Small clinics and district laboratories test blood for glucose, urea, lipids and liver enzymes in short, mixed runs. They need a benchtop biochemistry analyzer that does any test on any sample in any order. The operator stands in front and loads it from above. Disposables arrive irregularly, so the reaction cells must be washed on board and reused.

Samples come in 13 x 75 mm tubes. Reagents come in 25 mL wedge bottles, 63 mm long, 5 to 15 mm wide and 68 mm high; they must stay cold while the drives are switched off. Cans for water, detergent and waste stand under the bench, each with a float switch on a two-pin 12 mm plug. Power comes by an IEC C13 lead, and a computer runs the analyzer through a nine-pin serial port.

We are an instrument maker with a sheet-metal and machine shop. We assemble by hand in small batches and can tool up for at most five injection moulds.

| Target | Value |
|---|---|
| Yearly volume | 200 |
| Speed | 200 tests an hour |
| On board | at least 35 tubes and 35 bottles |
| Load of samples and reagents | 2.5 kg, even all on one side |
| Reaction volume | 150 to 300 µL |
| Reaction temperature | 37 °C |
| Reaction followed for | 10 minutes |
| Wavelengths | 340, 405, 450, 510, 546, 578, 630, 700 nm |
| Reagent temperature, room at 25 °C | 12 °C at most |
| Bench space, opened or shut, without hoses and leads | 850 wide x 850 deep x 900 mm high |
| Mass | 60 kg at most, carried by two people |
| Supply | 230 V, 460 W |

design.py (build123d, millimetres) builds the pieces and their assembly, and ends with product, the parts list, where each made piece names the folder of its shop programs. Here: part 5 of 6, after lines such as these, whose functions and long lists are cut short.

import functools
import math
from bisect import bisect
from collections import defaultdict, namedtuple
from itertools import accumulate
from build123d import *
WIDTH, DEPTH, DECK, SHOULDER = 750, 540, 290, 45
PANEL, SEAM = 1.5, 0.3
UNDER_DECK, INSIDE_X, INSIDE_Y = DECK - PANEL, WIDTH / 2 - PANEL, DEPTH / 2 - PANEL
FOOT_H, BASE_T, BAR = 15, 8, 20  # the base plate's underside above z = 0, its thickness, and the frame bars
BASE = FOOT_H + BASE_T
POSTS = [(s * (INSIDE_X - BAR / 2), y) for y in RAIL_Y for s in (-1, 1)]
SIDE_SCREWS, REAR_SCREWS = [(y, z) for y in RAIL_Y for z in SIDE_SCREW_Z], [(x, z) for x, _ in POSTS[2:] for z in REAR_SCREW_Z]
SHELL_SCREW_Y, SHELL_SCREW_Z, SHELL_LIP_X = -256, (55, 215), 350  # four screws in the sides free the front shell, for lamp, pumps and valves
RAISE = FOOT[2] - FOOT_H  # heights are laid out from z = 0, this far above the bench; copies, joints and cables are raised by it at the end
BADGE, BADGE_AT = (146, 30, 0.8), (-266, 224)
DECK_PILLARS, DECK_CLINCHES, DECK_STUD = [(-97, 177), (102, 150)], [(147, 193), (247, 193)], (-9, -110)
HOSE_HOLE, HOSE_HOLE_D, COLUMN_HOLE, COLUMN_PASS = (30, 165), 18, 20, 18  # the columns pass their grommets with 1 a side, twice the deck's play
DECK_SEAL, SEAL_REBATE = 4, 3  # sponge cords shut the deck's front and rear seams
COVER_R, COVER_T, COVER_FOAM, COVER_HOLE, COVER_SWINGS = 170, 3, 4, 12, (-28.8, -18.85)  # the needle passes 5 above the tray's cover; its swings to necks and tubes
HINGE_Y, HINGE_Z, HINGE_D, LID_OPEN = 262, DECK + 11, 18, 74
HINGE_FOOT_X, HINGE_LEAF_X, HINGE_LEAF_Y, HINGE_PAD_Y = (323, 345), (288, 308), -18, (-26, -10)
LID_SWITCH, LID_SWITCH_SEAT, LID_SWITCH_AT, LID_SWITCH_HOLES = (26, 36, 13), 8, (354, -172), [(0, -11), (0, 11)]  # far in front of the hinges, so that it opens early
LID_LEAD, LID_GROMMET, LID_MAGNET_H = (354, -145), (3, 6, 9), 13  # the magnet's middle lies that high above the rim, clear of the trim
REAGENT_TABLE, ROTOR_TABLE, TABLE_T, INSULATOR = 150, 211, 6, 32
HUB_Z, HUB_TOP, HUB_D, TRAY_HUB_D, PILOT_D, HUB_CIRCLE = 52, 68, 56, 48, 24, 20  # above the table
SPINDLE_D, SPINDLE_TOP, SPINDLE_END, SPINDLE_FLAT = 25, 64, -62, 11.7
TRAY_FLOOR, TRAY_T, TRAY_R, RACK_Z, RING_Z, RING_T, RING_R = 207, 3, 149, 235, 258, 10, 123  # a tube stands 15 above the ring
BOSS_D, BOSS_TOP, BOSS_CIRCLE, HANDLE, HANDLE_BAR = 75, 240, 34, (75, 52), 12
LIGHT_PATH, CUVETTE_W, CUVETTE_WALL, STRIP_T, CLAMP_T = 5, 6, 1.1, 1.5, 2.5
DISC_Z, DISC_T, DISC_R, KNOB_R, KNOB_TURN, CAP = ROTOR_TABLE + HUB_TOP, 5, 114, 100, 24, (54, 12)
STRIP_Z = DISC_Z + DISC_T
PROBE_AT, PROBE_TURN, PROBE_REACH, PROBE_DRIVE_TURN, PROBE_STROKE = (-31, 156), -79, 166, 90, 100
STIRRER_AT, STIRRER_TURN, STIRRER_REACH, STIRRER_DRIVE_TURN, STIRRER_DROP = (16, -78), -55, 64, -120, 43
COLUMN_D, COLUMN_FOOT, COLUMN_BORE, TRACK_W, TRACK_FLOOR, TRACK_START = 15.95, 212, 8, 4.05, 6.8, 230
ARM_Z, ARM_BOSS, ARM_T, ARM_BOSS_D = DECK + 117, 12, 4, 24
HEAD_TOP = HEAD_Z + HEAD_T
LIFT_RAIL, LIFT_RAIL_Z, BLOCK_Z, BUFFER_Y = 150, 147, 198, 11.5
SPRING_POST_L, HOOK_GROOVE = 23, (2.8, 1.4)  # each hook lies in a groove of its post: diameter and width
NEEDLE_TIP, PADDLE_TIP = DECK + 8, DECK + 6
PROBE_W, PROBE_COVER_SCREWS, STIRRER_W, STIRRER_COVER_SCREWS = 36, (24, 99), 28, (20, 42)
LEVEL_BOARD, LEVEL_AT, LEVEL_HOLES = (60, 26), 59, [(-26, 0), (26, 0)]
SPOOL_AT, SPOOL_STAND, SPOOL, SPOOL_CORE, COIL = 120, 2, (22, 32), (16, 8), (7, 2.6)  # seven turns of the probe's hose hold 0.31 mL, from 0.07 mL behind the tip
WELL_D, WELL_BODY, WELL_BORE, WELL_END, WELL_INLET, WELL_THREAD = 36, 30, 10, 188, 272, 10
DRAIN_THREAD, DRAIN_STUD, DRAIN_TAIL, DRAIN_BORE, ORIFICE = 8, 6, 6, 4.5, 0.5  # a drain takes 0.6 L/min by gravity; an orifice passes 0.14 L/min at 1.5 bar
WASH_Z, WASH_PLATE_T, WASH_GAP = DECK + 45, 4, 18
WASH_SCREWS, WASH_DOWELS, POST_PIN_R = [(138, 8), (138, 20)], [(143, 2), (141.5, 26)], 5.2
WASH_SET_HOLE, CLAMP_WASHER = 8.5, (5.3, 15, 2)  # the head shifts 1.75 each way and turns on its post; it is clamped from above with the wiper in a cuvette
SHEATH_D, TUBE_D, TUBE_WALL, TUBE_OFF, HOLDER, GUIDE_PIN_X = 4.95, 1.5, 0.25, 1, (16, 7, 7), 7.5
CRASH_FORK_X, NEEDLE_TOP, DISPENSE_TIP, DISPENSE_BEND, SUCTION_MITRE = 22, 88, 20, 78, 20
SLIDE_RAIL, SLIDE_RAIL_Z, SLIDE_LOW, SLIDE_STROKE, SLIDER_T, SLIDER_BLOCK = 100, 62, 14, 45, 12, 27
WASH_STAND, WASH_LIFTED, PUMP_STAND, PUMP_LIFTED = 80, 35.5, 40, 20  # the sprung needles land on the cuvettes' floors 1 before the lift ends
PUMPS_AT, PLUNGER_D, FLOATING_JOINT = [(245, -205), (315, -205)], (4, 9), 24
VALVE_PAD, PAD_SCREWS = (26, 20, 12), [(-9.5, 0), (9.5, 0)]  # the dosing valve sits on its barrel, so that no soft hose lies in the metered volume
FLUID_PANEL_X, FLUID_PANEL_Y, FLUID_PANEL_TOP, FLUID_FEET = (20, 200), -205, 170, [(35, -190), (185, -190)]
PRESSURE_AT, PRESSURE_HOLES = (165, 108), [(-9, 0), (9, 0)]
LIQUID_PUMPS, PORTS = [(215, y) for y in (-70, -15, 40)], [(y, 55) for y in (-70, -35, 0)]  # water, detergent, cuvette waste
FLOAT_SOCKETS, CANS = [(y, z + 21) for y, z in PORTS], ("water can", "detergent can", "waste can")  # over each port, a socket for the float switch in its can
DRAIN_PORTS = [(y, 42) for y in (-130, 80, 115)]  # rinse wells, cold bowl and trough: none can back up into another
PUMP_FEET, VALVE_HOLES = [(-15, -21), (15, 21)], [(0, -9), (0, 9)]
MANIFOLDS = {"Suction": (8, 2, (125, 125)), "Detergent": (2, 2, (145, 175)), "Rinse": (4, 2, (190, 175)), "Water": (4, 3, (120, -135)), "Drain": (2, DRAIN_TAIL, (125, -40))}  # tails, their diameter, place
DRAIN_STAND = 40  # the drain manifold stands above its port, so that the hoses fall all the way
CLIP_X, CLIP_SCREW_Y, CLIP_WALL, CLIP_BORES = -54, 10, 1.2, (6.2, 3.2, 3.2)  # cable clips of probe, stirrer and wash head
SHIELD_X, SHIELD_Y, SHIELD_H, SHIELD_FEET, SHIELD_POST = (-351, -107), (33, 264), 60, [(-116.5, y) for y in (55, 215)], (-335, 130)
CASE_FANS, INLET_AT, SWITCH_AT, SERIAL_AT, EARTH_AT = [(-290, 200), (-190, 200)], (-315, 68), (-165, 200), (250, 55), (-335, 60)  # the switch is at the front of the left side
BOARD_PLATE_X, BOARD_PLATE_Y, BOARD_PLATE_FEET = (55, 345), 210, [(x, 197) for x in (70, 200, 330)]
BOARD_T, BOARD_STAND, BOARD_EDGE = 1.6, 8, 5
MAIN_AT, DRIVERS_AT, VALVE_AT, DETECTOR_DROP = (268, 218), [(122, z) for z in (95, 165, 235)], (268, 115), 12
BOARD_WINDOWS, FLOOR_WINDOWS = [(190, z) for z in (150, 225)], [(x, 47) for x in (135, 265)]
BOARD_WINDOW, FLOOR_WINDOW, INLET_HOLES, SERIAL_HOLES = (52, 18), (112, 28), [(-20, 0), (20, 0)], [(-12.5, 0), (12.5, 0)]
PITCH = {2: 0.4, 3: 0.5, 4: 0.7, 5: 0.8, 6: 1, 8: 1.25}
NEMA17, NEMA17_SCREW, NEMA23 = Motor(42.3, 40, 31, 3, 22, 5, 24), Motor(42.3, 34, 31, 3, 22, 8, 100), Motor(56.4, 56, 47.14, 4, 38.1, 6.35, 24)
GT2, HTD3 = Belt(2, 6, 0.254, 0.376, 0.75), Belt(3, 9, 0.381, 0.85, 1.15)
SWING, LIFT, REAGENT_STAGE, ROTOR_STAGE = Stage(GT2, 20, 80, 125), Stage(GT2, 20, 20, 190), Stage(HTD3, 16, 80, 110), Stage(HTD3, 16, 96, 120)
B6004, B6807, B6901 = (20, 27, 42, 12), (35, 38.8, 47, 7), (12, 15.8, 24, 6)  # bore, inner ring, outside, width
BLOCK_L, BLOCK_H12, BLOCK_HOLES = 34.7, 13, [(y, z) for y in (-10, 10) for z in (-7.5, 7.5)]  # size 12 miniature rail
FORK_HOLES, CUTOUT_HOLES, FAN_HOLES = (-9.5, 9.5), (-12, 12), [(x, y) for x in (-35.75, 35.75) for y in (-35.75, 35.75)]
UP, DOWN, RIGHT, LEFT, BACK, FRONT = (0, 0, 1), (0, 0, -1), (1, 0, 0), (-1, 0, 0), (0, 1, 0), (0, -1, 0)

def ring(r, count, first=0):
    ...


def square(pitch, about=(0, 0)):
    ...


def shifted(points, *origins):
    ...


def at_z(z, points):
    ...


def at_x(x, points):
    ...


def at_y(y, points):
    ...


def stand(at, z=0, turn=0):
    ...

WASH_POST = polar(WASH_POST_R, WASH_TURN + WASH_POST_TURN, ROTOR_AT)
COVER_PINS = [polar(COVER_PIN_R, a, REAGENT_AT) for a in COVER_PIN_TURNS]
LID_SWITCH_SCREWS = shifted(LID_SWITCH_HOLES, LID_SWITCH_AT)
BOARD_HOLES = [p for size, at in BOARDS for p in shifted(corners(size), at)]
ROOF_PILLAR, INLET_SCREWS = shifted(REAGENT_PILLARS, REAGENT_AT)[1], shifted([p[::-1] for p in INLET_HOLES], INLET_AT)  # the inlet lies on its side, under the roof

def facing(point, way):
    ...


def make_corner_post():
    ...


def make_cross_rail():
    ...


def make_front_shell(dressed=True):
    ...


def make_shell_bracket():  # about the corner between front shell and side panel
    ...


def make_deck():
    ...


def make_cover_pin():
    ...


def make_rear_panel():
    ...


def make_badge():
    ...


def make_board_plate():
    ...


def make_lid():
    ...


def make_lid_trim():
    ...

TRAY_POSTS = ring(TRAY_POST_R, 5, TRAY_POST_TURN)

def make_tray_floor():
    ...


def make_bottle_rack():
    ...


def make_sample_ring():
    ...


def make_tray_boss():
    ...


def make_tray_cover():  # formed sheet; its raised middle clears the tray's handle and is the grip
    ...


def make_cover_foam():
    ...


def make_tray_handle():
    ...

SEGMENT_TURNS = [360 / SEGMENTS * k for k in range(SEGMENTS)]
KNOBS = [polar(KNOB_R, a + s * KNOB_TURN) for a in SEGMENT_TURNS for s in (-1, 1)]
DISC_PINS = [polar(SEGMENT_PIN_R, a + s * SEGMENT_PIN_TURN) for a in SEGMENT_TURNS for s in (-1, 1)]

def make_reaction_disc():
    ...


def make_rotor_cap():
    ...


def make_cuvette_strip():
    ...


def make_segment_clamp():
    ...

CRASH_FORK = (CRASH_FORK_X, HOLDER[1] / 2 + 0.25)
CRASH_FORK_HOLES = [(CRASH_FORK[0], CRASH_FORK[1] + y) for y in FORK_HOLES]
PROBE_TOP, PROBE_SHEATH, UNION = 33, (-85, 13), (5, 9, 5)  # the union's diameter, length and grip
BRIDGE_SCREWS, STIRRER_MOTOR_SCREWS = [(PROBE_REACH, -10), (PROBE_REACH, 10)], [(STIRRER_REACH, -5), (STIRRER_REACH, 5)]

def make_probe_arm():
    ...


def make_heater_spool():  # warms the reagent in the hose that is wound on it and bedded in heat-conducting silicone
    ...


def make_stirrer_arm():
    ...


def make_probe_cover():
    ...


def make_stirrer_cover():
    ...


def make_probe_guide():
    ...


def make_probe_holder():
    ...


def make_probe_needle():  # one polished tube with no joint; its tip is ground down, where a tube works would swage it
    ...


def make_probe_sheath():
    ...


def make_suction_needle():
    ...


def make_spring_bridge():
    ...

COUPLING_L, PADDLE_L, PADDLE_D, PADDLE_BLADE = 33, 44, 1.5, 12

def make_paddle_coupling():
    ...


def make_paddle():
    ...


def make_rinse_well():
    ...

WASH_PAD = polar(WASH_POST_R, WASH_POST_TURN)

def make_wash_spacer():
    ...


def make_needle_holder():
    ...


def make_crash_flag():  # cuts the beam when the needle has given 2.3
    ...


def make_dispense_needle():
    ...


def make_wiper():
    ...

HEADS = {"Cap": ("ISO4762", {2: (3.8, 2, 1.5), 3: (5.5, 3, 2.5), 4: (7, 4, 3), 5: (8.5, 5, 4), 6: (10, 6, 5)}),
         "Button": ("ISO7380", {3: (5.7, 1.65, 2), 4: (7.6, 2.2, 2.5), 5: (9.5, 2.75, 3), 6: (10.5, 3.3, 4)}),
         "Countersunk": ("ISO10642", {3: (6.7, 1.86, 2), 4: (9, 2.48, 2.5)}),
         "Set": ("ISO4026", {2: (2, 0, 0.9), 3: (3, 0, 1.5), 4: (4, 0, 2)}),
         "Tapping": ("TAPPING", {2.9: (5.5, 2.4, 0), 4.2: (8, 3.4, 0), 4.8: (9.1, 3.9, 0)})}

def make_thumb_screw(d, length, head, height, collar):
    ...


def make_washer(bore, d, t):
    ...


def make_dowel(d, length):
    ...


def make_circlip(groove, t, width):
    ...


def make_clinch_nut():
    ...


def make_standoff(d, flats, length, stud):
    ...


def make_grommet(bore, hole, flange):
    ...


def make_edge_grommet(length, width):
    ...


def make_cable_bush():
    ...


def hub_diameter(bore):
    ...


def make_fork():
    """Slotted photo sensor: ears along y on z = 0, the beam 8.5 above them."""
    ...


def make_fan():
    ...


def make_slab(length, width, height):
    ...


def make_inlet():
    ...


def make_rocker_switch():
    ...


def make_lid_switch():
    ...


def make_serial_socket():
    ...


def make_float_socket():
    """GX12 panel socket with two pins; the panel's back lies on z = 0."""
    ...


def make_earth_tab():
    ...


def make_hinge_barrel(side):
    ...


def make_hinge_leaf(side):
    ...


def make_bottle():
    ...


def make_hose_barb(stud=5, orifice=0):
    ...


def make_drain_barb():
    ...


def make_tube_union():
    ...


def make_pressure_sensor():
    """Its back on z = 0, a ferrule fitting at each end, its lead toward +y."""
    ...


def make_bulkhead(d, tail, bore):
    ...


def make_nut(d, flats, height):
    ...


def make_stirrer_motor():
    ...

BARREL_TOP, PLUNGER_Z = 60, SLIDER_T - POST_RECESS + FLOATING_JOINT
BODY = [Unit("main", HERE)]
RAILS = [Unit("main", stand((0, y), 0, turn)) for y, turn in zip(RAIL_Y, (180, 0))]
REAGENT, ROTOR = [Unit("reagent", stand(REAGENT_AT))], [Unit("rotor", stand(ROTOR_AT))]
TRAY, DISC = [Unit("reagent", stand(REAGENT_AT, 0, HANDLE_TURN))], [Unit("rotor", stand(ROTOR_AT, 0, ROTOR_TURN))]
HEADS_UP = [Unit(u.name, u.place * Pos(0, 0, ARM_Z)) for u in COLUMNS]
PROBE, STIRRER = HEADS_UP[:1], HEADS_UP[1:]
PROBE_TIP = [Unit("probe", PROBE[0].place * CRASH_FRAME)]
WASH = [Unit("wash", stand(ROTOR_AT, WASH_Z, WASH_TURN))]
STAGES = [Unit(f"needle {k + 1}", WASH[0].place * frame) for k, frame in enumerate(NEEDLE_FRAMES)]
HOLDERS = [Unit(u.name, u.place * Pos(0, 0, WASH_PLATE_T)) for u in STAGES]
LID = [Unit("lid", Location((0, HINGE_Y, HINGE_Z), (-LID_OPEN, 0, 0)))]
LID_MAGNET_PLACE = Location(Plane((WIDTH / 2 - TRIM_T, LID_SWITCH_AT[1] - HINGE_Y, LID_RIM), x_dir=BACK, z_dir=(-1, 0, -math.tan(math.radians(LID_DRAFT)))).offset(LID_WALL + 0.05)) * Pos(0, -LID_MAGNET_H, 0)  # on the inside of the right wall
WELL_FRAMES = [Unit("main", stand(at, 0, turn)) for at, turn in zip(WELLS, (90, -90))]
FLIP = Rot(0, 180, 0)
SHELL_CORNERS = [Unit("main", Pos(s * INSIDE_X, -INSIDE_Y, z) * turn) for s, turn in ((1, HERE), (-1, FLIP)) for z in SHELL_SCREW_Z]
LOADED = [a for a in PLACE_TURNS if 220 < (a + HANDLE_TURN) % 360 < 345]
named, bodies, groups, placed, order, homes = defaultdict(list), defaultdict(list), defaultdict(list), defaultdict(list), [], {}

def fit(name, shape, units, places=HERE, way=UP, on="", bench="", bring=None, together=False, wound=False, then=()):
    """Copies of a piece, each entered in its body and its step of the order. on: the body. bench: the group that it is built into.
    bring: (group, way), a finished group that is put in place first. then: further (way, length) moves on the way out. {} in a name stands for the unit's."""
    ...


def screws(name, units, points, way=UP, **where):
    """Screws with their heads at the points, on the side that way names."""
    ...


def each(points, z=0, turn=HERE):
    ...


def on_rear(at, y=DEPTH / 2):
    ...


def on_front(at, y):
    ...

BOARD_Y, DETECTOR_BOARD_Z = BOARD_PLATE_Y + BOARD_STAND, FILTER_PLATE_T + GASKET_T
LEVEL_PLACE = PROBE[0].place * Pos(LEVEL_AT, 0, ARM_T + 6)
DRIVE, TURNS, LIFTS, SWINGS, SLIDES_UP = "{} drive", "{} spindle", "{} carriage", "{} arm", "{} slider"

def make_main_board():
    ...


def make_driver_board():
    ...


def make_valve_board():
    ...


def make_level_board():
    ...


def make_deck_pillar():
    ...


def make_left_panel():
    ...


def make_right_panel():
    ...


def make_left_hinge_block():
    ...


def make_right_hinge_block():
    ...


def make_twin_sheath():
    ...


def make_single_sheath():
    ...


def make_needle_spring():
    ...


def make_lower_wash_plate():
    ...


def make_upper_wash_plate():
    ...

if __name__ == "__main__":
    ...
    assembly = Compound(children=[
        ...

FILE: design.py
        *fit("Pressure sensor", make_pressure_sensor(), BODY, on_rear(PRESSURE_AT, FLUID_PANEL_Y + PANEL), BACK, bench="fluidics"),  # Pressure sensor
        *screws("Button screw M3x6", BODY, at_y(FLUID_PANEL_Y, shifted(PRESSURE_HOLES, PRESSURE_AT)), FRONT, bench="fluidics"),  # Button screw M3x6
        *screws("Button screw M4x8", BODY, at_z(BASE + PANEL, FLUID_FEET), bring=("fluidics", UP)),  # Button screw M4x8
        # Boards
        *fit("Board plate", make_board_plate(), BODY, bench="electronics"),  # Board plate
        *fit("Clinch nut", make_clinch_nut(), BODY, each(DECK_CLINCHES, UNDER_DECK - PANEL, FLIP), DOWN, bench="electronics"),  # Clinch nut
        *fit("Clinch standoff", make_washer(3, 4.2, BOARD_STAND), BODY, [on_rear(p, BOARD_PLATE_Y) for p in BOARD_HOLES], FRONT, bench="electronics"),  # Clinch standoff
        *fit("Small edge grommet", make_edge_grommet(*BOARD_WINDOW), BODY, [on_rear(p, BOARD_PLATE_Y) * Rot(0, 0, 90) for p in BOARD_WINDOWS], bench="electronics", wound=True),  # Small edge grommet
        *fit("Large edge grommet", make_edge_grommet(*FLOOR_WINDOW), BODY, [on_rear(p, BOARD_PLATE_Y) for p in FLOOR_WINDOWS], bench="electronics", wound=True),  # Large edge grommet
        *fit("Main board", make_main_board(), BODY, on_rear(MAIN_AT, BOARD_Y), BACK, bench="electronics"),  # Main board
        *fit("Valve board", make_valve_board(), BODY, on_rear(VALVE_AT, BOARD_Y), BACK, bench="electronics"),  # Valve board
        *fit("Driver board", make_driver_board(), BODY, [on_rear(p, BOARD_Y) for p in DRIVERS_AT], BACK, bench="electronics"),  # Driver board
        *screws("Button screw M3x6", BODY, at_y(BOARD_Y + BOARD_T, BOARD_HOLES), BACK, bench="electronics"),  # Button screw M3x6
        *screws("Button screw M4x8", BODY, at_z(BASE + PANEL, BOARD_PLATE_FEET), bring=("electronics", UP)),  # Button screw M4x8
        # Frame, front shell and deck
        *fit("Deck pillar", make_deck_pillar(), BODY, each(DECK_PILLARS, BASE)),  # Deck pillar
        *fit("Corner post", make_corner_post(), BODY, each(POSTS)),  # Corner post
        *screws("Button screw M6x20", BODY, at_z(FOOT_H, DECK_PILLARS + POSTS), DOWN),  # Button screw M6x20
        *fit("Cross rail", make_cross_rail(), RAILS),  # Cross rail
        *fit("Deck seal", make_slab(2 * INSIDE_X, DECK_SEAL, DECK_SEAL), RAILS, Pos(0, BAR / 2 - SEAL_REBATE + DECK_SEAL / 2, UNDER_DECK - SEAL_REBATE)),  # Deck seal
        *screws("Cap screw M6x20", BODY, at_z(UNDER_DECK - 9, POSTS)),  # Cap screw M6x20
        *fit("Front shell", make_front_shell(), BODY, bench="front"),  # Front shell
        *fit("Earth tab", make_earth_tab(), BODY, facing((-300, -INSIDE_Y, 60), BACK), BACK, bench="front"),  # Earth tab
        *fit("Shell bracket", make_shell_bracket(), SHELL_CORNERS, way=BACK, bench="front"),  # Shell bracket
        *fit("Clinch nut", make_clinch_nut(), SHELL_CORNERS, facing((-PANEL, SHELL_SCREW_Y + INSIDE_Y, 0), LEFT), LEFT, bench="front"),  # Clinch nut
        *fit("Badge", make_badge(), BODY, on_front(BADGE_AT, -DEPTH / 2), FRONT, bench="front"),  # Badge
        *fit("Left panel", make_left_panel(), BODY, Pos(-WIDTH / 2, 0, 0), bench="left side"),  # Left panel
        *fit("Earth tab", make_earth_tab(), BODY, facing((-INSIDE_X, 150, 100), RIGHT), RIGHT, bench="left side"),  # Earth tab
        *fit("Analyzer switch", make_rocker_switch(), BODY, Location(Plane((-WIDTH / 2, *SWITCH_AT), x_dir=FRONT, z_dir=LEFT)), LEFT, bench="left side"),  # Analyzer switch
        *screws("Button screw M4x8", BODY, at_x(-WIDTH / 2, SIDE_SCREWS), LEFT, bring=("left side", LEFT)),  # Button screw M4x8
        *fit("Right panel", make_right_panel(), BODY, Pos(INSIDE_X, 0, 0), bench="right side"),  # Right panel
        *fit("Earth tab", make_earth_tab(), BODY, facing((INSIDE_X, 150, 100), LEFT), LEFT, bench="right side"),  # Earth tab
        *fit("Bulkhead union", make_bulkhead(8, 3, 1.8), BODY, [facing(p, RIGHT) for p in at_x(WIDTH / 2, PORTS)], RIGHT, bench="right side"),  # Bulkhead union
        *fit("Bulkhead nut", make_nut(8, 13, 4), BODY, [facing(p, LEFT) for p in at_x(INSIDE_X, PORTS)], LEFT, bench="right side"),  # Bulkhead nut
        *fit("Drain union", make_bulkhead(12, DRAIN_TAIL, DRAIN_BORE), BODY, [facing(p, RIGHT) for p in at_x(WIDTH / 2, DRAIN_PORTS)], RIGHT, bench="right side"),  # Drain union
        *fit("Drain nut", make_nut(12, 17, 4), BODY, [facing(p, LEFT) for p in at_x(INSIDE_X, DRAIN_PORTS)], LEFT, bench="right side"),  # Drain nut
        *fit("Float socket", make_float_socket(), BODY, [facing(p, RIGHT) for p in at_x(INSIDE_X, FLOAT_SOCKETS)], LEFT, bench="right side"),  # Float socket
        *fit("Socket nut", make_nut(12, 14, 2), BODY, [facing(p, RIGHT) for p in at_x(WIDTH / 2, FLOAT_SOCKETS)], RIGHT, bench="right side"),  # Socket nut
        *screws("Button screw M4x8", BODY, at_x(WIDTH / 2, SIDE_SCREWS), RIGHT, bring=("right side", RIGHT)),  # Button screw M4x8
        *screws("Button screw M4x8", SHELL_CORNERS, [(PANEL, SHELL_SCREW_Y + INSIDE_Y, 0)], RIGHT, bring=("front", FRONT)),  # Button screw M4x8
        *fit("Deck", make_deck(), BODY, bench="top"),  # Deck
        *fit("Earth tab", make_earth_tab(), BODY, facing((-330, 180, UNDER_DECK), DOWN), DOWN, bench="top"),  # Earth tab
        *fit("Rinse well", make_rinse_well(), WELL_FRAMES, bench="top"),  # Rinse well
        *fit("Well circlip", make_circlip(28.6, 1.5, 3.5), WELL_FRAMES, Pos(0, 0, UNDER_DECK - 1.5), DOWN, bench="top"),  # Well circlip
        *fit("Drain barb", make_drain_barb(), WELL_FRAMES, Pos(0, 0, WELL_END) * FLIP, DOWN, bench="top"),  # Drain barb
        *fit("Restrictor barb", make_hose_barb(WELL_THREAD, ORIFICE), WELL_FRAMES, facing((WELL_BODY / 2, 0, WELL_INLET), RIGHT), RIGHT, bench="top"),  # Restrictor barb
        *fit("Grommet", make_grommet(HOSE_HOLE_D - 1, HOSE_HOLE_D + 2, HOSE_HOLE_D + 5), BODY, Pos(*HOSE_HOLE, DECK), bench="top"),  # Grommet
        *fit("Column grommet", make_grommet(COLUMN_PASS, COLUMN_HOLE, COLUMN_HOLE + 3), BODY, each([PROBE_AT, STIRRER_AT, WASH_POST], DECK), bench="top"),  # Column grommet
        *fit("Cover pin", make_cover_pin(), BODY, each(COVER_PINS, DECK), bench="top"),  # Cover pin
        *fit("Lid grommet", make_grommet(*LID_GROMMET), BODY, Pos(*LID_LEAD, DECK), bench="top"),  # Lid grommet
        *fit("Lid switch", make_lid_switch(), BODY, Pos(*LID_SWITCH_AT, DECK), bench="top"),  # Lid switch
        *screws("Button screw M3x12", BODY, at_z(DECK + LID_SWITCH_SEAT, LID_SWITCH_SCREWS), bench="top"),  # Button screw M3x12
        *fit("Hexagon nut M3", make_nut(3, 5.5, 2.4), BODY, each(LID_SWITCH_SCREWS, UNDER_DECK - 2.4), DOWN, bench="top"),  # Hexagon nut M3
        *fit("Deck screw", make_thumb_screw(4, 8, 16, 8, 1), BODY, each(DECK_PILLARS + DECK_CLINCHES + [DECK_STUD], DECK), bring=("top", UP)),  # Deck screw
        *fit("Right hinge barrel", make_hinge_barrel(1), BODY, Pos(0, HINGE_Y, HINGE_Z)),  # Right hinge barrel
        *fit("Right hinge leaf", make_hinge_leaf(1), LID, on="lid", together=True),  # Right hinge leaf
        *fit("Left hinge barrel", make_hinge_barrel(-1), BODY, Pos(0, HINGE_Y, HINGE_Z)),  # Left hinge barrel
        *fit("Left hinge leaf", make_hinge_leaf(-1), LID, on="lid", together=True),  # Left hinge leaf
        *screws("Cap screw M4x30", BODY, [(s * x, HINGE_Y, UNDER_DECK - BAR) for x in HINGE_FOOT_X for s in (-1, 1)], DOWN),  # Cap screw M4x30
        *fit("Rear panel", make_rear_panel(), BODY, bench="back"),  # Rear panel
        *fit("Earth tab", make_earth_tab(), BODY, facing((-150, INSIDE_Y, 105), FRONT), FRONT, bench="back"),  # Earth tab
        *fit("Fan", make_fan(), BODY, [on_front(p, INSIDE_Y) for p in CASE_FANS], FRONT, bench="back"),  # Fan
        *screws("Tapping screw 4.8x9.5", BODY, at_y(DEPTH / 2, shifted(FAN_HOLES, *CASE_FANS)), BACK, bench="back"),  # Tapping screw 4.8x9.5
        *fit("Mains inlet", make_inlet(), BODY, on_rear(INLET_AT) * Rot(0, 0, 90), BACK, bench="back"),  # Mains inlet
        *screws("Button screw M3x8", BODY, at_y(DEPTH / 2 + 3, INLET_SCREWS), BACK, bench="back"),  # Button screw M3x8
        *fit("Serial socket", make_serial_socket(), BODY, on_rear(SERIAL_AT), BACK, bench="back"),  # Serial socket
        *screws("Button screw M3x6", BODY, at_y(DEPTH / 2 + 1, shifted(SERIAL_HOLES, SERIAL_AT)), BACK, bench="back"),  # Button screw M3x6
        *fit("Hexagon nut M3", make_nut(3, 5.5, 2.4), BODY, [on_front(p, INSIDE_Y) * Rot(0, 0, turn) for points, turn in ((INLET_SCREWS, 0), (shifted(SERIAL_HOLES, SERIAL_AT), 90)) for p in points], FRONT, bench="back"),  # Hexagon nut M3
        *screws("Button screw M4x8", BODY, at_y(DEPTH / 2, REAR_SCREWS), BACK, bring=("back", BACK)),  # Button screw M4x8
        # Reaction rotor
        *fit("Reaction disc", make_reaction_disc(), DISC, Pos(0, 0, DISC_Z), on=TURNS),  # Reaction disc
        *screws("Countersunk screw M4x10", DISC, at_z(STRIP_Z - 0.1, ring(HUB_CIRCLE, 3, 90)), on=TURNS),  # Countersunk screw M4x10
        *fit("Rotor cap", make_rotor_cap(), DISC, Pos(0, 0, STRIP_Z), on=TURNS),  # Rotor cap
        *fit("Small dowel", make_dowel(2, 8), DISC, each(DISC_PINS, DISC_Z), on=TURNS),  # Small dowel
        *fit("Cuvette strip", make_cuvette_strip(), DISC, [stand((0, 0), STRIP_Z, a) for a in SEGMENT_TURNS], on=TURNS),  # Cuvette strip
        *fit("Segment clamp", make_segment_clamp(), DISC, [stand((0, 0), STRIP_Z + STRIP_T, a) for a in SEGMENT_TURNS], on=TURNS),  # Segment clamp
        *fit("Segment knob", make_thumb_screw(3, 8, 12, 9, 2.5), DISC, each(KNOBS, STRIP_Z + STRIP_T + CLAMP_T), on=TURNS),  # Segment knob
        # Reagent and sample tray
        *fit("Tray boss", make_tray_boss(), TRAY, on=TURNS, bench="tray"),  # Tray boss
        *fit("Tray handle", make_tray_handle(), TRAY, Pos(0, 0, BOSS_TOP), on=TURNS, bench="tray"),  # Tray handle
        *screws("Tapping screw 4.2x25", TRAY, [(s * HUB_CIRCLE, 0, REAGENT_TABLE + HUB_TOP + 6) for s in (-1, 1)], DOWN, on=TURNS, bench="tray"),  # Tapping screw 4.2x25
        *fit("Tray floor", make_tray_floor(), TRAY, Pos(0, 0, TRAY_FLOOR), DOWN, on=TURNS, bench="tray"),  # Tray floor
        *screws("Button screw M3x10", TRAY, at_z(TRAY_FLOOR, ring(BOSS_CIRCLE, 4, 45)), DOWN, on=TURNS, bench="tray"),  # Button screw M3x10
        *fit("Lower tray post", make_standoff(3, 5.5, RACK_Z - TRAY_FLOOR - TRAY_T, 4), TRAY, each(TRAY_POSTS, TRAY_FLOOR + TRAY_T), on=TURNS, bench="tray"),  # Lower tray post
        *fit("Bottle rack", make_bottle_rack(), TRAY, Pos(0, 0, RACK_Z), on=TURNS, bench="tray"),  # Bottle rack
        *fit("Upper tray post", make_standoff(3, 5.5, RING_Z - RACK_Z - TRAY_T, 8), TRAY, each(TRAY_POSTS, RACK_Z + TRAY_T), on=TURNS, bench="tray"),  # Upper tray post
        *fit("Sample ring", make_sample_ring(), TRAY, Pos(0, 0, RING_Z), on=TURNS, bench="tray"),  # Sample ring
        *screws("Countersunk screw M3x16", TRAY, at_z(RING_Z + RING_T - 0.05, TRAY_POSTS), on=TURNS, bench="tray"),  # Countersunk screw M3x16
        *fit("Reagent bottle", make_bottle(), TRAY, [stand((0, 0), TRAY_FLOOR + TRAY_T, a) for a in LOADED], on=TURNS, bring=("tray", UP)),  # Reagent bottle
        *fit("Cover foam", make_cover_foam(), REAGENT, Pos(0, 0, DECK - COVER_FOAM), bench="tray cover"),  # Cover foam
        *fit("Tray cover", make_tray_cover(), REAGENT, Pos(0, 0, DECK), bench="tray cover"),  # Tray cover
        # Wash head
        *fit("Lower wash plate", make_lower_wash_plate(), WASH, on=SLIDES_UP, bench="wash head"),  # Lower wash plate
        *fit("Guide pin", make_dowel(2, 16), STAGES, Pos(GUIDE_PIN_X, 0, 0), on="wash slider", bench="wash head"),  # Guide pin
        *fit("Wash spacer", make_wash_spacer(), WASH, Pos(0, 0, WASH_PLATE_T), on=SLIDES_UP, bench="wash head"),  # Wash spacer
        *fit("Plate dowel", make_dowel(3, 26), WASH, each(WASH_DOWELS), on=SLIDES_UP, bench="wash head"),  # Plate dowel
        *screws("Button screw M3x10", WASH, at_z(0, WASH_SCREWS), DOWN, on=SLIDES_UP, bench="wash head"),  # Button screw M3x10
        *fit("Crash sensor", make_fork(), HOLDERS[-1:], Pos(*CRASH_FORK), on="wash slider", bench="wash head"),  # Crash sensor
        *screws("Button screw M3x6", HOLDERS[-1:], at_z(3, CRASH_FORK_HOLES), on="wash slider", bench="wash head"),  # Button screw M3x6
        *fit("Needle holder", make_needle_holder(), HOLDERS, on="{}", bench="wash head"),  # Needle holder
        *fit("Crash flag", make_crash_flag(), HOLDERS[-1:], on="{}", bench="wash head"),  # Crash flag
        *screws("Cap screw M2x6", HOLDERS[-1:], [(4.5, HOLDER[1] / 2 + 0.5, HOLDER[2] / 2)], BACK, on="{}", bench="wash head"),  # Cap screw M2x6
        *fit("Needle spring", make_needle_spring(), HOLDERS, Pos(0, 0, HOLDER[2]), on="wash slider", bench="wash head"),  # Needle spring
        *fit("Upper wash plate", make_upper_wash_plate(), WASH, Pos(0, 0, WASH_PLATE_T + WASH_GAP), on=SLIDES_UP, bench="wash head"),  # Upper wash plate
        *screws("Button screw M3x10", WASH, at_z(2 * WASH_PLATE_T + WASH_GAP, WASH_SCREWS), on=SLIDES_UP, bench="wash head"),  # Button screw M3x10
        *fit("Twin sheath", make_twin_sheath(), STAGES[:-2], on="{}", bench="wash head"),  # Twin sheath
        *fit("Single sheath", make_single_sheath(), STAGES[-2:], on="{}", bench="wash head"),  # Single sheath
        *screws("Cap screw M3x4", HOLDERS, [(-SHEATH_D / 2 - 4, 0, HOLDER[2] / 2)], LEFT, on="{}", bench="wash head"),  # Cap screw M3x4
        *fit("Suction needle", make_suction_needle(), STAGES[:-2], Pos(0, -TUBE_OFF, DECK - WASH_Z), on="{}", bench="wash head"),  # Suction needle
        *fit("Suction needle", make_suction_needle(), STAGES[-2:], Pos(0, 0, DECK - WASH_Z), on="{}", bench="wash head"),  # Suction needle
        *fit("Dispense needle", make_dispense_needle(), STAGES[:-2], Pos(0, TUBE_OFF, DECK + DISPENSE_TIP - WASH_Z), on="{}", bench="wash head"),  # Dispense needle
        *fit("Wiper", make_wiper(), STAGES[-1:], Pos(0, 0, DECK - WASH_Z), DOWN, on="{}", bench="wash head"),  # Wiper
        *fit("Clamp washer", make_washer(*CLAMP_WASHER), WASH, Pos(*WASH_PAD, 2 * WASH_PLATE_T + WASH_GAP), on=SLIDES_UP, bring=("wash head", UP)),  # Clamp washer
        *screws("Cap screw M5x40", WASH, at_z(2 * WASH_PLATE_T + WASH_GAP + CLAMP_WASHER[2], [WASH_PAD]), on=SLIDES_UP),  # Cap screw M5x40
        # Probe head
        *fit("Probe arm", make_probe_arm(), PROBE, on=SWINGS, bench="{} head"),  # Probe arm
        *fit("Cable bush", make_cable_bush(), PROBE, Pos(0, 0, ARM_T), on=SWINGS, bench="{} head"),  # Cable bush
        *fit("Probe guide", make_probe_guide(), PROBE, Pos(PROBE_REACH, 0, 0), DOWN, on=SWINGS, bench="{} head"),  # Probe guide
        *fit("Guide pin", make_dowel(2, 16), PROBE_TIP, Pos(GUIDE_PIN_X, 0, -ARM_T), on=SWINGS, bench="{} head"),  # Guide pin
        *fit("Crash sensor", make_fork(), PROBE_TIP, Pos(*CRASH_FORK), on=SWINGS, bench="{} head"),  # Crash sensor
        *screws("Button screw M3x6", PROBE_TIP, at_z(3, CRASH_FORK_HOLES), on=SWINGS, bench="{} head"),  # Button screw M3x6
        *fit("Needle holder", make_needle_holder(), PROBE_TIP, on="probe tip", bench="{} head"),  # Needle holder
        *fit("Crash flag", make_crash_flag(), PROBE_TIP, on="probe tip", bench="{} head"),  # Crash flag
        *screws("Cap screw M2x6", PROBE_TIP, [(4.5, HOLDER[1] / 2 + 0.5, HOLDER[2] / 2)], BACK, on="probe tip", bench="{} head"),  # Cap screw M2x6
        *fit("Probe holder", make_probe_holder(), PROBE, Pos(PROBE_REACH, 0, 0), DOWN, on="probe tip", bench="{} head"),  # Probe holder
        *screws("Set screw M3x3", PROBE_TIP, [(-SHEATH_D / 2 - 3, 0, HOLDER[2] / 2)], LEFT, on="probe tip", bench="{} head"),  # Set screw M3x3
        *fit("Probe sheath", make_probe_sheath(), PROBE, Pos(PROBE_REACH, 0, PROBE_SHEATH[0]), DOWN, on="probe tip", bench="{} head"),  # Probe sheath
        *fit("Probe needle", make_probe_needle(), PROBE, Pos(PROBE_REACH, 0, NEEDLE_TIP - ARM_Z), DOWN, on="probe tip", bench="{} head"),  # Probe needle
        *fit("Needle spring", make_needle_spring(), PROBE_TIP, Pos(0, 0, HOLDER[2]), on=SWINGS, bench="{} head"),  # Needle spring
        *fit("Bridge standoff", make_standoff(3, 5.5, WASH_GAP, 4), PROBE, each(BRIDGE_SCREWS, ARM_T), on=SWINGS, bench="{} head"),  # Bridge standoff
        *fit("Spring bridge", make_spring_bridge(), PROBE, Pos(PROBE_REACH, 0, ARM_T + WASH_GAP), on=SWINGS, bench="{} head"),  # Spring bridge
        *screws("Button screw M3x6", PROBE, at_z(ARM_T + WASH_GAP + PANEL, BRIDGE_SCREWS), on=SWINGS, bench="{} head"),  # Button screw M3x6
        *fit("Tube union", make_tube_union(), PROBE, Pos(PROBE_REACH, 0, PROBE_TOP), on="probe tip", bench="{} head"),  # Tube union
        *fit("Spool washer", make_washer(3.2, 12, SPOOL_STAND), PROBE, Pos(SPOOL_AT, 0, ARM_T), on=SWINGS, bench="{} head"),  # Spool washer
        *fit("Heater spool", make_heater_spool(), PROBE, Pos(SPOOL_AT, 0, ARM_T + SPOOL_STAND), on=SWINGS, bench="{} head"),  # Heater spool
        *screws("Button screw M3x12", PROBE, [(SPOOL_AT, 0, 0)], DOWN, on=SWINGS, bench="{} head"),  # Button screw M3x12
        *fit("Reagent heater", make_dowel(6, 20), PROBE, Pos(SPOOL_AT, 0, ARM_T + SPOOL_STAND + SPOOL[1] - 19), on=SWINGS, bench="{} head"),  # Reagent heater
        *fit("Board standoff", make_standoff(3, 5.5, 6, 4), PROBE, each(shifted(LEVEL_HOLES, (LEVEL_AT, 0)), ARM_T), on=SWINGS, bench="{} head"),  # Board standoff
        *fit("Level board", make_level_board(), BODY, LEVEL_PLACE, on="probe arm", bench="probe head"),  # Level board

        *screws("Button screw M3x6", PROBE, at_z(ARM_T + 6 + BOARD_T, shifted(LEVEL_HOLES, (LEVEL_AT, 0))), on=SWINGS, bench="{} head"),  # Button screw M3x6
        # Stirrer head
        *fit("Stirrer arm", make_stirrer_arm(), STIRRER, on=SWINGS, bench="{} head"),  # Stirrer arm
        *fit("Cable bush", make_cable_bush(), STIRRER, Pos(0, 0, ARM_T), on=SWINGS, bench="{} head"),  # Cable bush
        *fit("Paddle motor", make_stirrer_motor(), STIRRER, Pos(STIRRER_REACH, 0, ARM_T), on=SWINGS, bench="{} head"),  # Paddle motor
        *fit("Paddle motor shaft", make_dowel(2, 32), STIRRER, Pos(STIRRER_REACH, 0, ARM_T - 14.05), on="paddle", bench="{} head", together=True),  # Paddle motor shaft
        *screws("Cap screw M2x6", STIRRER, at_z(0, STIRRER_MOTOR_SCREWS), DOWN, on=SWINGS, bench="{} head"),  # Cap screw M2x6
        *fit("Paddle coupling", make_paddle_coupling(), STIRRER, Pos(STIRRER_REACH, 0, -3 - COUPLING_L), DOWN, on="paddle", bench="{} head"),  # Paddle coupling
        *fit("Paddle", make_paddle(), STIRRER, Pos(STIRRER_REACH, 0, PADDLE_TIP + STIRRER_DROP - ARM_Z), DOWN, on="paddle", bench="{} head"),  # Paddle
        *screws("Set screw M2x2", STIRRER, [(STIRRER_REACH, 3, -6), (STIRRER_REACH, PADDLE_D / 2 + 2, 4 - COUPLING_L)], BACK, on="paddle", bench="{} head"),  # Set screw M2x2
        *screws("Set screw M4x5", HEADS_UP, [(-TRACK_FLOOR - 5, 0, -ARM_BOSS / 2)], LEFT, on=SWINGS, bring=("{} head", UP)),  # Set screw M4x5
        # The leads come up the columns, the probe's with its small plug first, and the hose after it; then the covers go on.
        *fit("Probe cover", make_probe_cover(), PROBE, on=SWINGS, bring=("tray cover", UP)),  # Probe cover
        *screws("Tapping screw 2.9x13", PROBE, [(x, 0, 0) for x in PROBE_COVER_SCREWS], DOWN, on=SWINGS),  # Tapping screw 2.9x13
        *fit("Stirrer cover", make_stirrer_cover(), STIRRER, on=SWINGS),  # Stirrer cover
        *screws("Tapping screw 2.9x13", STIRRER, [(x, 0, 0) for x in STIRRER_COVER_SCREWS], DOWN, on=SWINGS),  # Tapping screw 2.9x13
        # Lid
        *fit("Lid", make_lid(), LID, on="lid", bench="hood"),  # Lid
        *fit("Right hinge block", make_right_hinge_block(), LID, way=DOWN, on="lid", bench="hood"),  # Right hinge block
        *fit("Left hinge block", make_left_hinge_block(), LID, way=DOWN, on="lid", bench="hood"),  # Left hinge block
        *fit("Lid magnet", make_slab(LID_SWITCH[1], LID_SWITCH[2], LID_SWITCH[0]), LID, LID_MAGNET_PLACE, way=DOWN, on="lid", bench="hood"),  # Lid magnet
        *fit("Lid trim", make_lid_trim(), LID, on="lid", bench="hood", wound=True),  # Lid trim
        *screws("Tapping screw 4.2x19", LID, [(s * x, HINGE_LEAF_Y, -5) for x in HINGE_LEAF_X for s in (-1, 1)], DOWN, on="lid", bring=("hood", UP)),  # Tapping screw 4.2x19
    ])

    def of(name, unit=None):
        return [copy for copy, owner in named[name] if unit in (None, owner)]

    def one(name, unit=None):
        return of(name, unit)[0]

    def spot(unit, x=0, y=0, z=0):
        return [round(v, 3) for v in (unit.place * Pos(x, y, z)).position + (0, 0, RAISE)]

    def made(material, finish, **more):
        return {"material": material, "finish": finish, **more}

    def bought(name, material, finish, grams, *threads, **more):
        return {"bought": name, "material": material, "finish": finish, "grams": grams, **({"threads": [t for ts in threads for t in ts]} if threads else {}), **more}

    def thread(d, points, way, length, male=False, pitch=None):
        return [{"male": male, "d": d, "pitch": pitch or PITCH[d], "from": list(p), "to": [a + b * length for a, b in zip(p, way)]} for p in points]

    def stepper(name, motor, grams):
        return bought(name, "laminated steel", "black paint", grams, thread(motor.thread, at_z(0, square(motor.pitch)), DOWN, 5))

    def pulley(name, bore, grams):
        return bought(name, "aluminium 6061", "aluminium", grams, thread(3, [(0, bore / 2, 3.5)], BACK, (hub_diameter(bore) - bore) / 2))

    def standoff(d, length, stud, grams, finish="brass"):
        return bought(f"male-female hexagon standoff M{d} x {length:g} + {stud}", "brass", finish, grams, thread(d, [(0, 0, 0)], DOWN, stud, True), thread(d, [(0, 0, length)], DOWN, min(2.5 * d, length - 0.5)))

    def belt(stage, grams):
        kind = "GT2" if stage.belt is GT2 else "HTD 3M"
        return bought(f"timing belt {kind}, {stage.belt.pitch} mm pitch, {stage.belt.width} wide, endless, {stage.teeth} teeth", "rubber", "black rubber", grams, flexible=True)

    AL, SHEET_AL, STEEL, STAINLESS, TURNING, ACETAL = "aluminium 6061-T6", "aluminium 5052-H32", "steel DC01", "stainless steel 304", "stainless steel 303", "acetal (POM)"
    BLACK, ANODISED, WHITE, PALE, ZINC = "#16191d anodised aluminium", "#c9ccd0 anodised aluminium", "#f4f4f4 plastic", "#bccfcd paint", "zinc steel"
    ORIGIN = [(0, 0, 0)]
    M23, M17 = "NEMA stepper motor 23, 56 x 56, D shaft 6.35, tapped M4, 1.2 N m, 2 A", "NEMA stepper motor 17, 42 x 40, D shaft 5, 0.42 N m, 1.7 A"
    LIFT_SCREW, PUMP_SCREW = (f"lead screw stepper motor 17 x 34, Tr8 x {lead}, 100 long, 0.26 N m, 1.3 A{kind}" for lead, kind in ((8, ""), (2, ", with sprung anti-backlash nut")))
    SPLINE = "ball spline 16, preloaded, hollow shaft 197 long with one end turned, nut 31 x 50, hardened stainless, black-chromed"
    LIFT_GUIDE, SLIDE_GUIDE = (f"profile rail and carriage miniature 12, standard, {n} long, 2.84 kN" for n in (LIFT_RAIL, SLIDE_RAIL))
    IDLER, PADDLE_MOTOR = "idler pulley GT2, 20 teeth, on ball bearings, with sleeve for M5", "brushed DC motor 16 x 22, 24 V, 2000 rpm, 2 mN m, suppressed"
    LID_GUARD = "magnetic safety switch 36 x 26 x 13 with coded magnet, closed at 8 mm, open by 20 mm, 24 V 0.25 A"
    NUTS_ON, FLOAT_SOCKET = "with union nuts for hose 4 x 2.5", "GX aviation connector, 12 mm panel socket, 2 pins, 125 V, 5 A"
    DOSER, WASHER = "ceramic pump barrel and plunger, lapped, 500 uL, with a flange for its valve", "ceramic pump barrel and plunger, lapped, 2.5 mL, with a union nut for hose 4 x 2.5"
    # Screws in the cold bowl, its tray and the trough, on the wash head and in the hinges' leaves are of A4 stainless steel
    A4 = ("Button screw M4x16", "Button screw M4x25", "Button screw M4x45", "Button screw M3x10", "Countersunk screw M3x16", "Tapping screw 4.2x25", "Cap screw M5x16", "Set screw M4x12",
          "Cap screw M3x4", "Cap screw M5x40", "Tapping screw 4.2x19")
    block_threads, lead, nut = thread(3, at_x(-BLOCK_H12, BLOCK_HOLES), RIGHT, 3.5), thread(8, [(0, 0, 3)], UP, 97, True, 2), thread(8, [(0, 0, -3.5)], UP, 15, pitch=2)
    made_pieces = {
        "Base plate": made(AL, "aluminium"), "Corner post": made(AL, "aluminium"), "Cross rail": made(AL, "aluminium"),
        "Front shell": made(STEEL, PALE), "Deck": made(STEEL, "#eef0f2 paint"), "Left panel": made(STEEL, PALE), "Right panel": made(STEEL, PALE), "Rear panel": made(STEEL, PALE),
        "Badge": made("ABS", "#1a2096 plastic"), "Board plate": made(STEEL, ZINC), "Fluid panel": made(STAINLESS, "stainless steel"),
        "Shell bracket": made(STEEL, PALE), "Supply shield": made(STEEL, ZINC), "Cover pin": made("PVC", WHITE),
        "Reagent pillar": made(AL, "aluminium"), "Rotor pillar": made(AL, "aluminium"), "Deck pillar": made(AL, "aluminium"),
        "Lid": made("acrylic", "#5893cc plastic"), "Right hinge block": made("ABS", "#27485c plastic"), "Left hinge block": made("ABS", "#27485c plastic"),
        "Reagent table": made(AL, "aluminium"), "Rotor table": made(AL, "aluminium"), "Fork bracket": made(STEEL, ZINC), "Spindle housing": made(AL, "aluminium"),
        "Bearing spacer": made(AL, "aluminium"), "Spindle cap": made(STAINLESS, "stainless steel"), "Spindle": made(TURNING, "stainless steel"), "Reagent hub": made(AL, "aluminium"), "Rotor hub": made(AL, "aluminium"),
        "Reagent code disc": made(STAINLESS, "stainless steel"), "Rotor code disc": made(STAINLESS, "stainless steel"), "Insulating post": made(ACETAL, WHITE), "Bowl post": made(ACETAL, WHITE),
        "Detector block": made(AL, BLACK), "Filter plate": made(AL, BLACK), "Lamp house": made(AL, "aluminium"), "Trough": made(AL, BLACK),
        "Detector gasket": made("rubber EPDM", "black rubber"), "Cover gasket": made("rubber EPDM", "black rubber"), "Detector cover": made(STAINLESS, "stainless steel"), "Detector can": made(AL, "aluminium"), "Light hood": made("foam", "black foam"), "Cooler gasket": made("foam", "black foam"),
        "Cold bowl": made("aluminium 3003-H14", ANODISED), "Drip collar": made(AL, ANODISED), "Drain boss": made(AL, ANODISED), "Sensor boss": made(AL, "aluminium"), "Bowl collar": made("ABS", "#f1eee8 plastic"),
        "Foam floor": made("foam", "black foam"), "Foam jacket": made("foam", "black foam"), "Cold block": made(AL, "aluminium"), "Heat sink": made("aluminium 6063-T6", "aluminium"),
        "Tray cover": made("acrylic", WHITE), "Cover foam": made("foam", "black foam"), "Tray boss": made(ACETAL, WHITE), "Tray handle": made("PA12", WHITE), "Tray floor": made(SHEET_AL, ANODISED), "Bottle rack": made(SHEET_AL, "aluminium"), "Sample ring": made(ACETAL, "black plastic"),
        "Reaction disc": made(AL, BLACK), "Rotor cap": made(ACETAL, "black plastic"), "Cuvette strip": made("acrylic", "clear"), "Segment clamp": made("ABS", "black plastic"),
        "Arm upright": made(AL, "aluminium"), "Arm head": made(AL, "aluminium"), "Arm carriage": made(AL, "aluminium"), "Belt clamp": made(AL, "aluminium"),
        "Nut sleeve": made(TURNING, "stainless steel"), "Nut cap": made(STAINLESS, "stainless steel"), "Nut spacer": made(AL, "aluminium"),
        "Lift flag": made(STAINLESS, "stainless steel"), "Swing flag": made(STAINLESS, "stainless steel"), "Probe spring": made("spring steel", "steel"), "Stirrer spring": made("spring steel", "steel"),
        "Slide bracket": made(STEEL, ZINC), "Slider": made(AL, "aluminium"), "Slide flag": made(STAINLESS, "stainless steel"), "Wash post": made(AL, BLACK),
        "Preheater block": made(AL, "aluminium"), "Preheater liner": made("stainless steel 316", "stainless steel"), "Heater spool": made(AL, "aluminium"), "Rinse well": made("PVC", WHITE),
        "Lower wash plate": made(AL, BLACK), "Upper wash plate": made(AL, BLACK), "Wash spacer": made(AL, BLACK), "Needle holder": made(AL, BLACK),
        "Twin sheath": made(TURNING, "stainless steel"), "Single sheath": made(TURNING, "stainless steel"), "Needle spring": made(STAINLESS, "stainless steel"), "Crash flag": made(STAINLESS, "stainless steel"),
        "Suction needle": made("stainless steel 316", "stainless steel"), "Dispense needle": made("stainless steel 316", "stainless steel"), "Wiper": made("PVC", WHITE),
        "Probe arm": made(AL, "aluminium"), "Probe guide": made("PVC", WHITE), "Probe holder": made("PVC", WHITE), "Spring bridge": made(STAINLESS, "stainless steel"),
        "Probe sheath": made("stainless steel 316", "stainless steel"), "Probe needle": made("stainless steel 316", "stainless steel"), "Probe cover": made("PA12", WHITE),
        "Stirrer arm": made(AL, "aluminium"), "Paddle coupling": made(TURNING, "stainless steel"), "Stirrer cover": made("PA12", WHITE),
        "Paddle": made("stainless steel 316", "white paint"),
        **{f"{name} board": made("FR4", "green") for name in ("Main", "Driver", "Valve", "Detector", "Level")}}
    bought_pieces = {
        **{name: {"bought": f"{HEADS[name.split()[0]][0]} {name.split()[-1]}", **(made("stainless steel 316", "stainless steel") if name in A4 else {})}
           for name in named if name.split()[1:2] == ["screw"] and name.split()[0] in HEADS},
        **{f"{name} bearing {race}": {"bought": f"BEARING {size}"} for name, size in (("Spindle", 6004), ("Column", 6901)) for race in ("inner", "outer")},
        **{f"Nut bearing {race}": bought("thin section ball bearing 6807, 35 x 47 x 7, sealed", "bearing steel", "ground steel", grams) for race, grams in (("inner", 12), ("outer", 17))},
        "Column": bought(SPLINE, "stainless steel 420", "blackened steel", 205), "Spline nut": bought(SPLINE, "stainless steel 420", "ground steel", 170),
        "Washer M3": {"bought": "ISO7089 M3"}, "Hexagon nut M3": {"bought": "ISO4032 M3"}, "Clinch nut": {"bought": "CLINCH M4"}, "Clinch standoff": {"bought": f"STANDOFF M3x{BOARD_STAND}"},
        "Drive pin": {"bought": "ISO2338 4x12"}, "Guide pin": {"bought": "ISO2338 2x16"}, "Small dowel": {"bought": "ISO2338 2x8"},
        "Centre pin": {"bought": "ISO2338 3x8"}, "Stop pin": {"bought": "ISO2338 3x22"}, "Plate dowel": {"bought": "ISO2338 3x26"},
        "Rubber foot": bought("rubber foot 40 x 30, screw hole M5, 21 kg", "rubber", "black rubber", 40),
        "Buffer": bought("rubber bumper 10 x 12 with steel washer, screw hole M3", "rubber", "black rubber", 1),
        "Grommet": bought("rubber grommet for a 20 mm hole, 20 x 17, 1.5 mm panel", "rubber", "grey rubber", 1),
        "Column grommet": bought("rubber grommet for a 20 mm hole, 20 x 18, 1.5 mm panel", "rubber NBR", "black rubber", 0.6),
        "Roof grommet": bought("rubber grommet for a 19 mm hole, 19 x 16, 1.5 mm panel", "rubber NBR", "black rubber", 0.6),
        "Lid switch": bought(LID_GUARD, "PBT", "black plastic", 25), "Lid magnet": bought(LID_GUARD, "PBT", "black plastic", 20),
        "Lid grommet": bought("rubber grommet for a 6 mm hole, 6 x 3, 1.5 mm panel", "rubber NBR", "black rubber", 0.2),
        "Deck seal": bought(f"self-adhesive closed-cell EPDM sponge cord {DECK_SEAL} x {DECK_SEAL}, cut to length", "foam", "black foam", 2),
        "Clamp washer": bought("heavy washer DIN 7349 M5, 5.3 x 15 x 2", "stainless steel 316", "stainless steel", 2.5),
        **{f"{size} edge grommet": bought(f"edge grommet strip for 1.5 mm sheet, cut to length for a {w} x {h} slot", "rubber", "black rubber", grams, flexible=True)
           for size, (w, h), grams in (("Small", BOARD_WINDOW, 1.3), ("Large", FLOOR_WINDOW, 2.6))},
        **{f"{size} cable clip": bought(f"nylon P-clip, bore {bore}, screw hole M4", "PA6", "black plastic", 0.5) for size, bore in zip(("Large", "Small"), CLIP_BORES)},
        "Sealing washer": bought("bonded sealing washer M4, 4.1 x 7.2 x 1, stainless with NBR lip", STAINLESS, "stainless steel", 0.2),
        "Cable bush": bought("push-in cable grommet bushing for a 9 mm hole, bore 7", "PA6", "black plastic", 0.1),
        "Foot bush": bought("push-in cable grommet bushing for an 8 mm hole, bore 7", "PA6", "black plastic", 0.1),
        "Toothed washer": bought("toothed lock washer DIN 6797 M4", "spring steel", ZINC, 0.1),
        "Lid trim": bought("U edge trim for 3 mm sheet, cut to length", "rubber", "black rubber", 75, flexible=True),
        "Wave washer": bought("wave washer 20 x 26, 1.8 high when free", "spring steel", "steel", 0.6, flexible=True),
        "Spindle circlip": bought("shaft circlip DIN 471 20 x 1.2", "spring steel", "blackened steel", 1.3, flexible=True),
        "Column circlip": bought("shaft circlip DIN 471 12 x 1", "spring steel", "blackened steel", 0.5, flexible=True),
        "Well circlip": bought("shaft circlip DIN 471 30 x 1.5", "stainless spring steel 301", "stainless steel", 3.3, flexible=True),
        "Deck screw": bought("knurled thumb screw M4 x 8, head 16 x 8", TURNING, "chrome", 13, thread(4, ORIGIN, DOWN, 8, True)),
        "Segment knob": bought("knurled thumb screw M3 x 8, with collar, head 12 x 9", TURNING, "stainless steel", 7, thread(3, ORIGIN, DOWN, 8, True)),
        "Deck stud": standoff(4, UNDER_DECK - HEAD_TOP, 6, 7), "Wash lift standoff": standoff(4, WASH_STAND, 8, 28), "Pump standoff": standoff(4, PUMP_STAND, 8, 14), "Board standoff": standoff(3, 6, 4, 1.2),
        "Lower tray post": standoff(3, RACK_Z - TRAY_FLOOR - TRAY_T, 4, 5.3, "black paint"), "Upper tray post": standoff(3, RING_Z - RACK_Z - TRAY_T, 8, 4.5, "black paint"),
        "Spool washer": bought(f"nylon washer M3, 3.2 x 12 x {SPOOL_STAND}", "PA6", "white plastic", 0.2),
        "Bridge standoff": standoff(3, WASH_GAP, 4, 4), "Shield standoff": standoff(4, SHIELD_H, 8, 21), "Manifold standoff": standoff(4, DRAIN_STAND, 8, 14),
        "Spring post": bought(f"grooved spring anchor post M3 x {SPRING_POST_L}", STAINLESS, "stainless steel", 2.6, thread(3, ORIGIN, DOWN, 5, True)),
        "Carousel motor": stepper(M23, NEMA23, 690), "Carousel motor shaft": bought(M23, TURNING, "ground steel", 11),
        "Arm motor": stepper(M17, NEMA17, 275), "Arm motor shaft": bought(M17, TURNING, "ground steel", 6),
        "Wash lift motor": stepper(LIFT_SCREW, NEMA17_SCREW, 214), "Lift lead screw": bought(LIFT_SCREW, STAINLESS, "steel", 42, lead), "Lift lead nut": bought(LIFT_SCREW, "brass", "brass", 14, nut),
        "Pump motor": stepper(PUMP_SCREW, NEMA17_SCREW, 214), "Pump lead screw": bought(PUMP_SCREW, STAINLESS, "steel", 42, lead), "Pump lead nut": bought(PUMP_SCREW, "brass", "brass", 18, thread(8, [(0, 0, -3.5)], UP, 29.5, pitch=2)),
        "Floating joint": bought("floating joint M5, ball type, sprung against end play, 0.5 mm and 5 degrees", STAINLESS, "stainless steel", 28, thread(5, ORIGIN, UP, 12), thread(5, [(0, 0, FLOATING_JOINT)], UP, 9, True)),
        "Paddle motor": bought(PADDLE_MOTOR, "steel", "steel", 18, thread(2, [(0, y, 0) for _, y in STIRRER_MOTOR_SCREWS], UP, 3)), "Paddle motor shaft": bought(PADDLE_MOTOR, TURNING, "ground steel", 0.8),
        "Carousel motor pulley": pulley("timing pulley HTD 3M, 16 teeth, 9 mm belt, bore 6.35", NEMA23.shaft, 8),
        "Reagent pulley": pulley("timing pulley HTD 3M, 80 teeth, 9 mm belt, bore 25", SPINDLE_D, 140), "Rotor pulley": pulley("timing pulley HTD 3M, 96 teeth, 9 mm belt, bore 25", SPINDLE_D, 200),
        "Arm motor pulley": pulley("timing pulley GT2, 20 teeth, 6 mm belt, bore 5", NEMA17.shaft, 6), "Swing pulley": pulley("timing pulley GT2, 80 teeth, 6 mm belt, bore 35", B6807[0], 40),
        "Idler pulley": bought(IDLER, "aluminium 6061", "aluminium", 3), "Idler sleeve": bought(IDLER, "steel", "steel", 6),
        "Reagent belt": belt(REAGENT_STAGE, 8), "Rotor belt": belt(ROTOR_STAGE, 9), "Swing belt": belt(SWING, 2), "Lift belt": belt(LIFT, 3),
        "Lift rail": bought(LIFT_GUIDE, "bearing steel", "ground steel", 98), "Lift rail block": bought(LIFT_GUIDE, "bearing steel", "ground steel", 34, block_threads),
        "Slide rail": bought(SLIDE_GUIDE, "bearing steel", "ground steel", 65), "Slide rail block": bought(SLIDE_GUIDE, "bearing steel", "ground steel", 34, block_threads),
        **{f"{side} hinge barrel": bought(f"torque hinge 75 x 18, {side.lower()}, 5 N m, with stops at 0 and 90 degrees", "zinc", "white paint", 85, thread(4, [(s * x, 0, DECK - HINGE_Z) for x in HINGE_FOOT_X], UP, 10)) for side, s in (("Left", -1), ("Right", 1))},
        **{f"{side} hinge leaf": bought(f"torque hinge 75 x 18, {side.lower()}, 5 N m, with stops at 0 and 90 degrees", "zinc", "white paint", 60) for side in ("Left", "Right")},
        "Dosing barrel": bought(DOSER, "ceramic", "#e8e2d0 plastic", 76, thread(3, at_z(BARREL_TOP, PAD_SCREWS), DOWN, 7)), "Dosing plunger": bought(DOSER, "ceramic", "white plastic", 26, thread(5, ORIGIN, UP, 12)),
        "Wash barrel": bought(WASHER, "ceramic", "#e8e2d0 plastic", 60), "Wash plunger": bought(WASHER, "ceramic", "white plastic", 37, thread(5, ORIGIN, UP, 12)),
        "Solenoid valve": bought(f"isolating solenoid valve 2/2, normally shut, 24 V 2.5 W, 3 bar, {NUTS_ON}", "PPS", "dark grey plastic", 45, thread(3, at_z(0, VALVE_HOLES), UP, 6)),
        "Three-way valve": bought(f"isolating solenoid valve 3/2, 24 V 2.5 W, 3 bar, {NUTS_ON}", "PPS", "dark grey plastic", 47, thread(3, at_z(0, VALVE_HOLES), UP, 6)),
        "Dosing valve": bought("isolating rocker solenoid valve 2/2, normally shut, 24 V 2.5 W, 6 bar, flange outlet with O-ring, inlet with a union nut for hose 4 x 2.5", "PEEK", "dark grey plastic", 28),
        "Liquid pump": bought(f"diaphragm liquid pump 24 V 6 W, 0.6 L/min, with a bypass relief valve set to 1.5 bar, {NUTS_ON}, on rubber feet", "PP", "dark grey plastic", 195),
        "Vacuum pump": bought("diaphragm vacuum pump for gas and liquid, 24 V 10 W, 6 L/min, on rubber feet", "PPS", "dark grey plastic", 210),
        **{f"{name} manifold": bought(f"tube manifold, {tails} tails to one" + f", {NUTS_ON}" * (name == "Water"), "PP", "white plastic", tails + 2) for name, (tails, *_) in MANIFOLDS.items()},
        "Hose barb": bought("hose barb fitting M5 with union nut, for hose 4 x 2.5, straight", "stainless steel 316", "stainless steel", 3.5, thread(5, ORIGIN, DOWN, 5, True)),
        "Restrictor barb": bought(f"hose barb fitting M5 x 10 with a {ORIFICE} mm orifice and union nut, for hose 4 x 2.5, straight", "stainless steel 316", "stainless steel", 4.2, thread(5, ORIGIN, DOWN, WELL_THREAD, True)),
        "Drain barb": bought("hose barb fitting M8, for hose 8 x 6, straight", "stainless steel 316", "stainless steel", 6, thread(DRAIN_THREAD, ORIGIN, DOWN, DRAIN_STUD, True)),
        "Tube union": bought("compression union with ferrules, tube 1.5 to hose 2 x 1, 30 bar", "PEEK", "#c9b48a plastic", 0.3),
        "Pressure sensor": bought("flow-through pressure sensor 0 to 10 bar, 5 V, with ferrule fittings for hose 2 x 1", "PPS", "dark grey plastic", 14, thread(3, at_z(0, PRESSURE_HOLES), UP, 6)),
        "Drain union": bought("bulkhead hose union M12, for hose 8 x 6", "PP", "white plastic", 2.6, thread(12, ORIGIN, DOWN, 10, True, 1)),
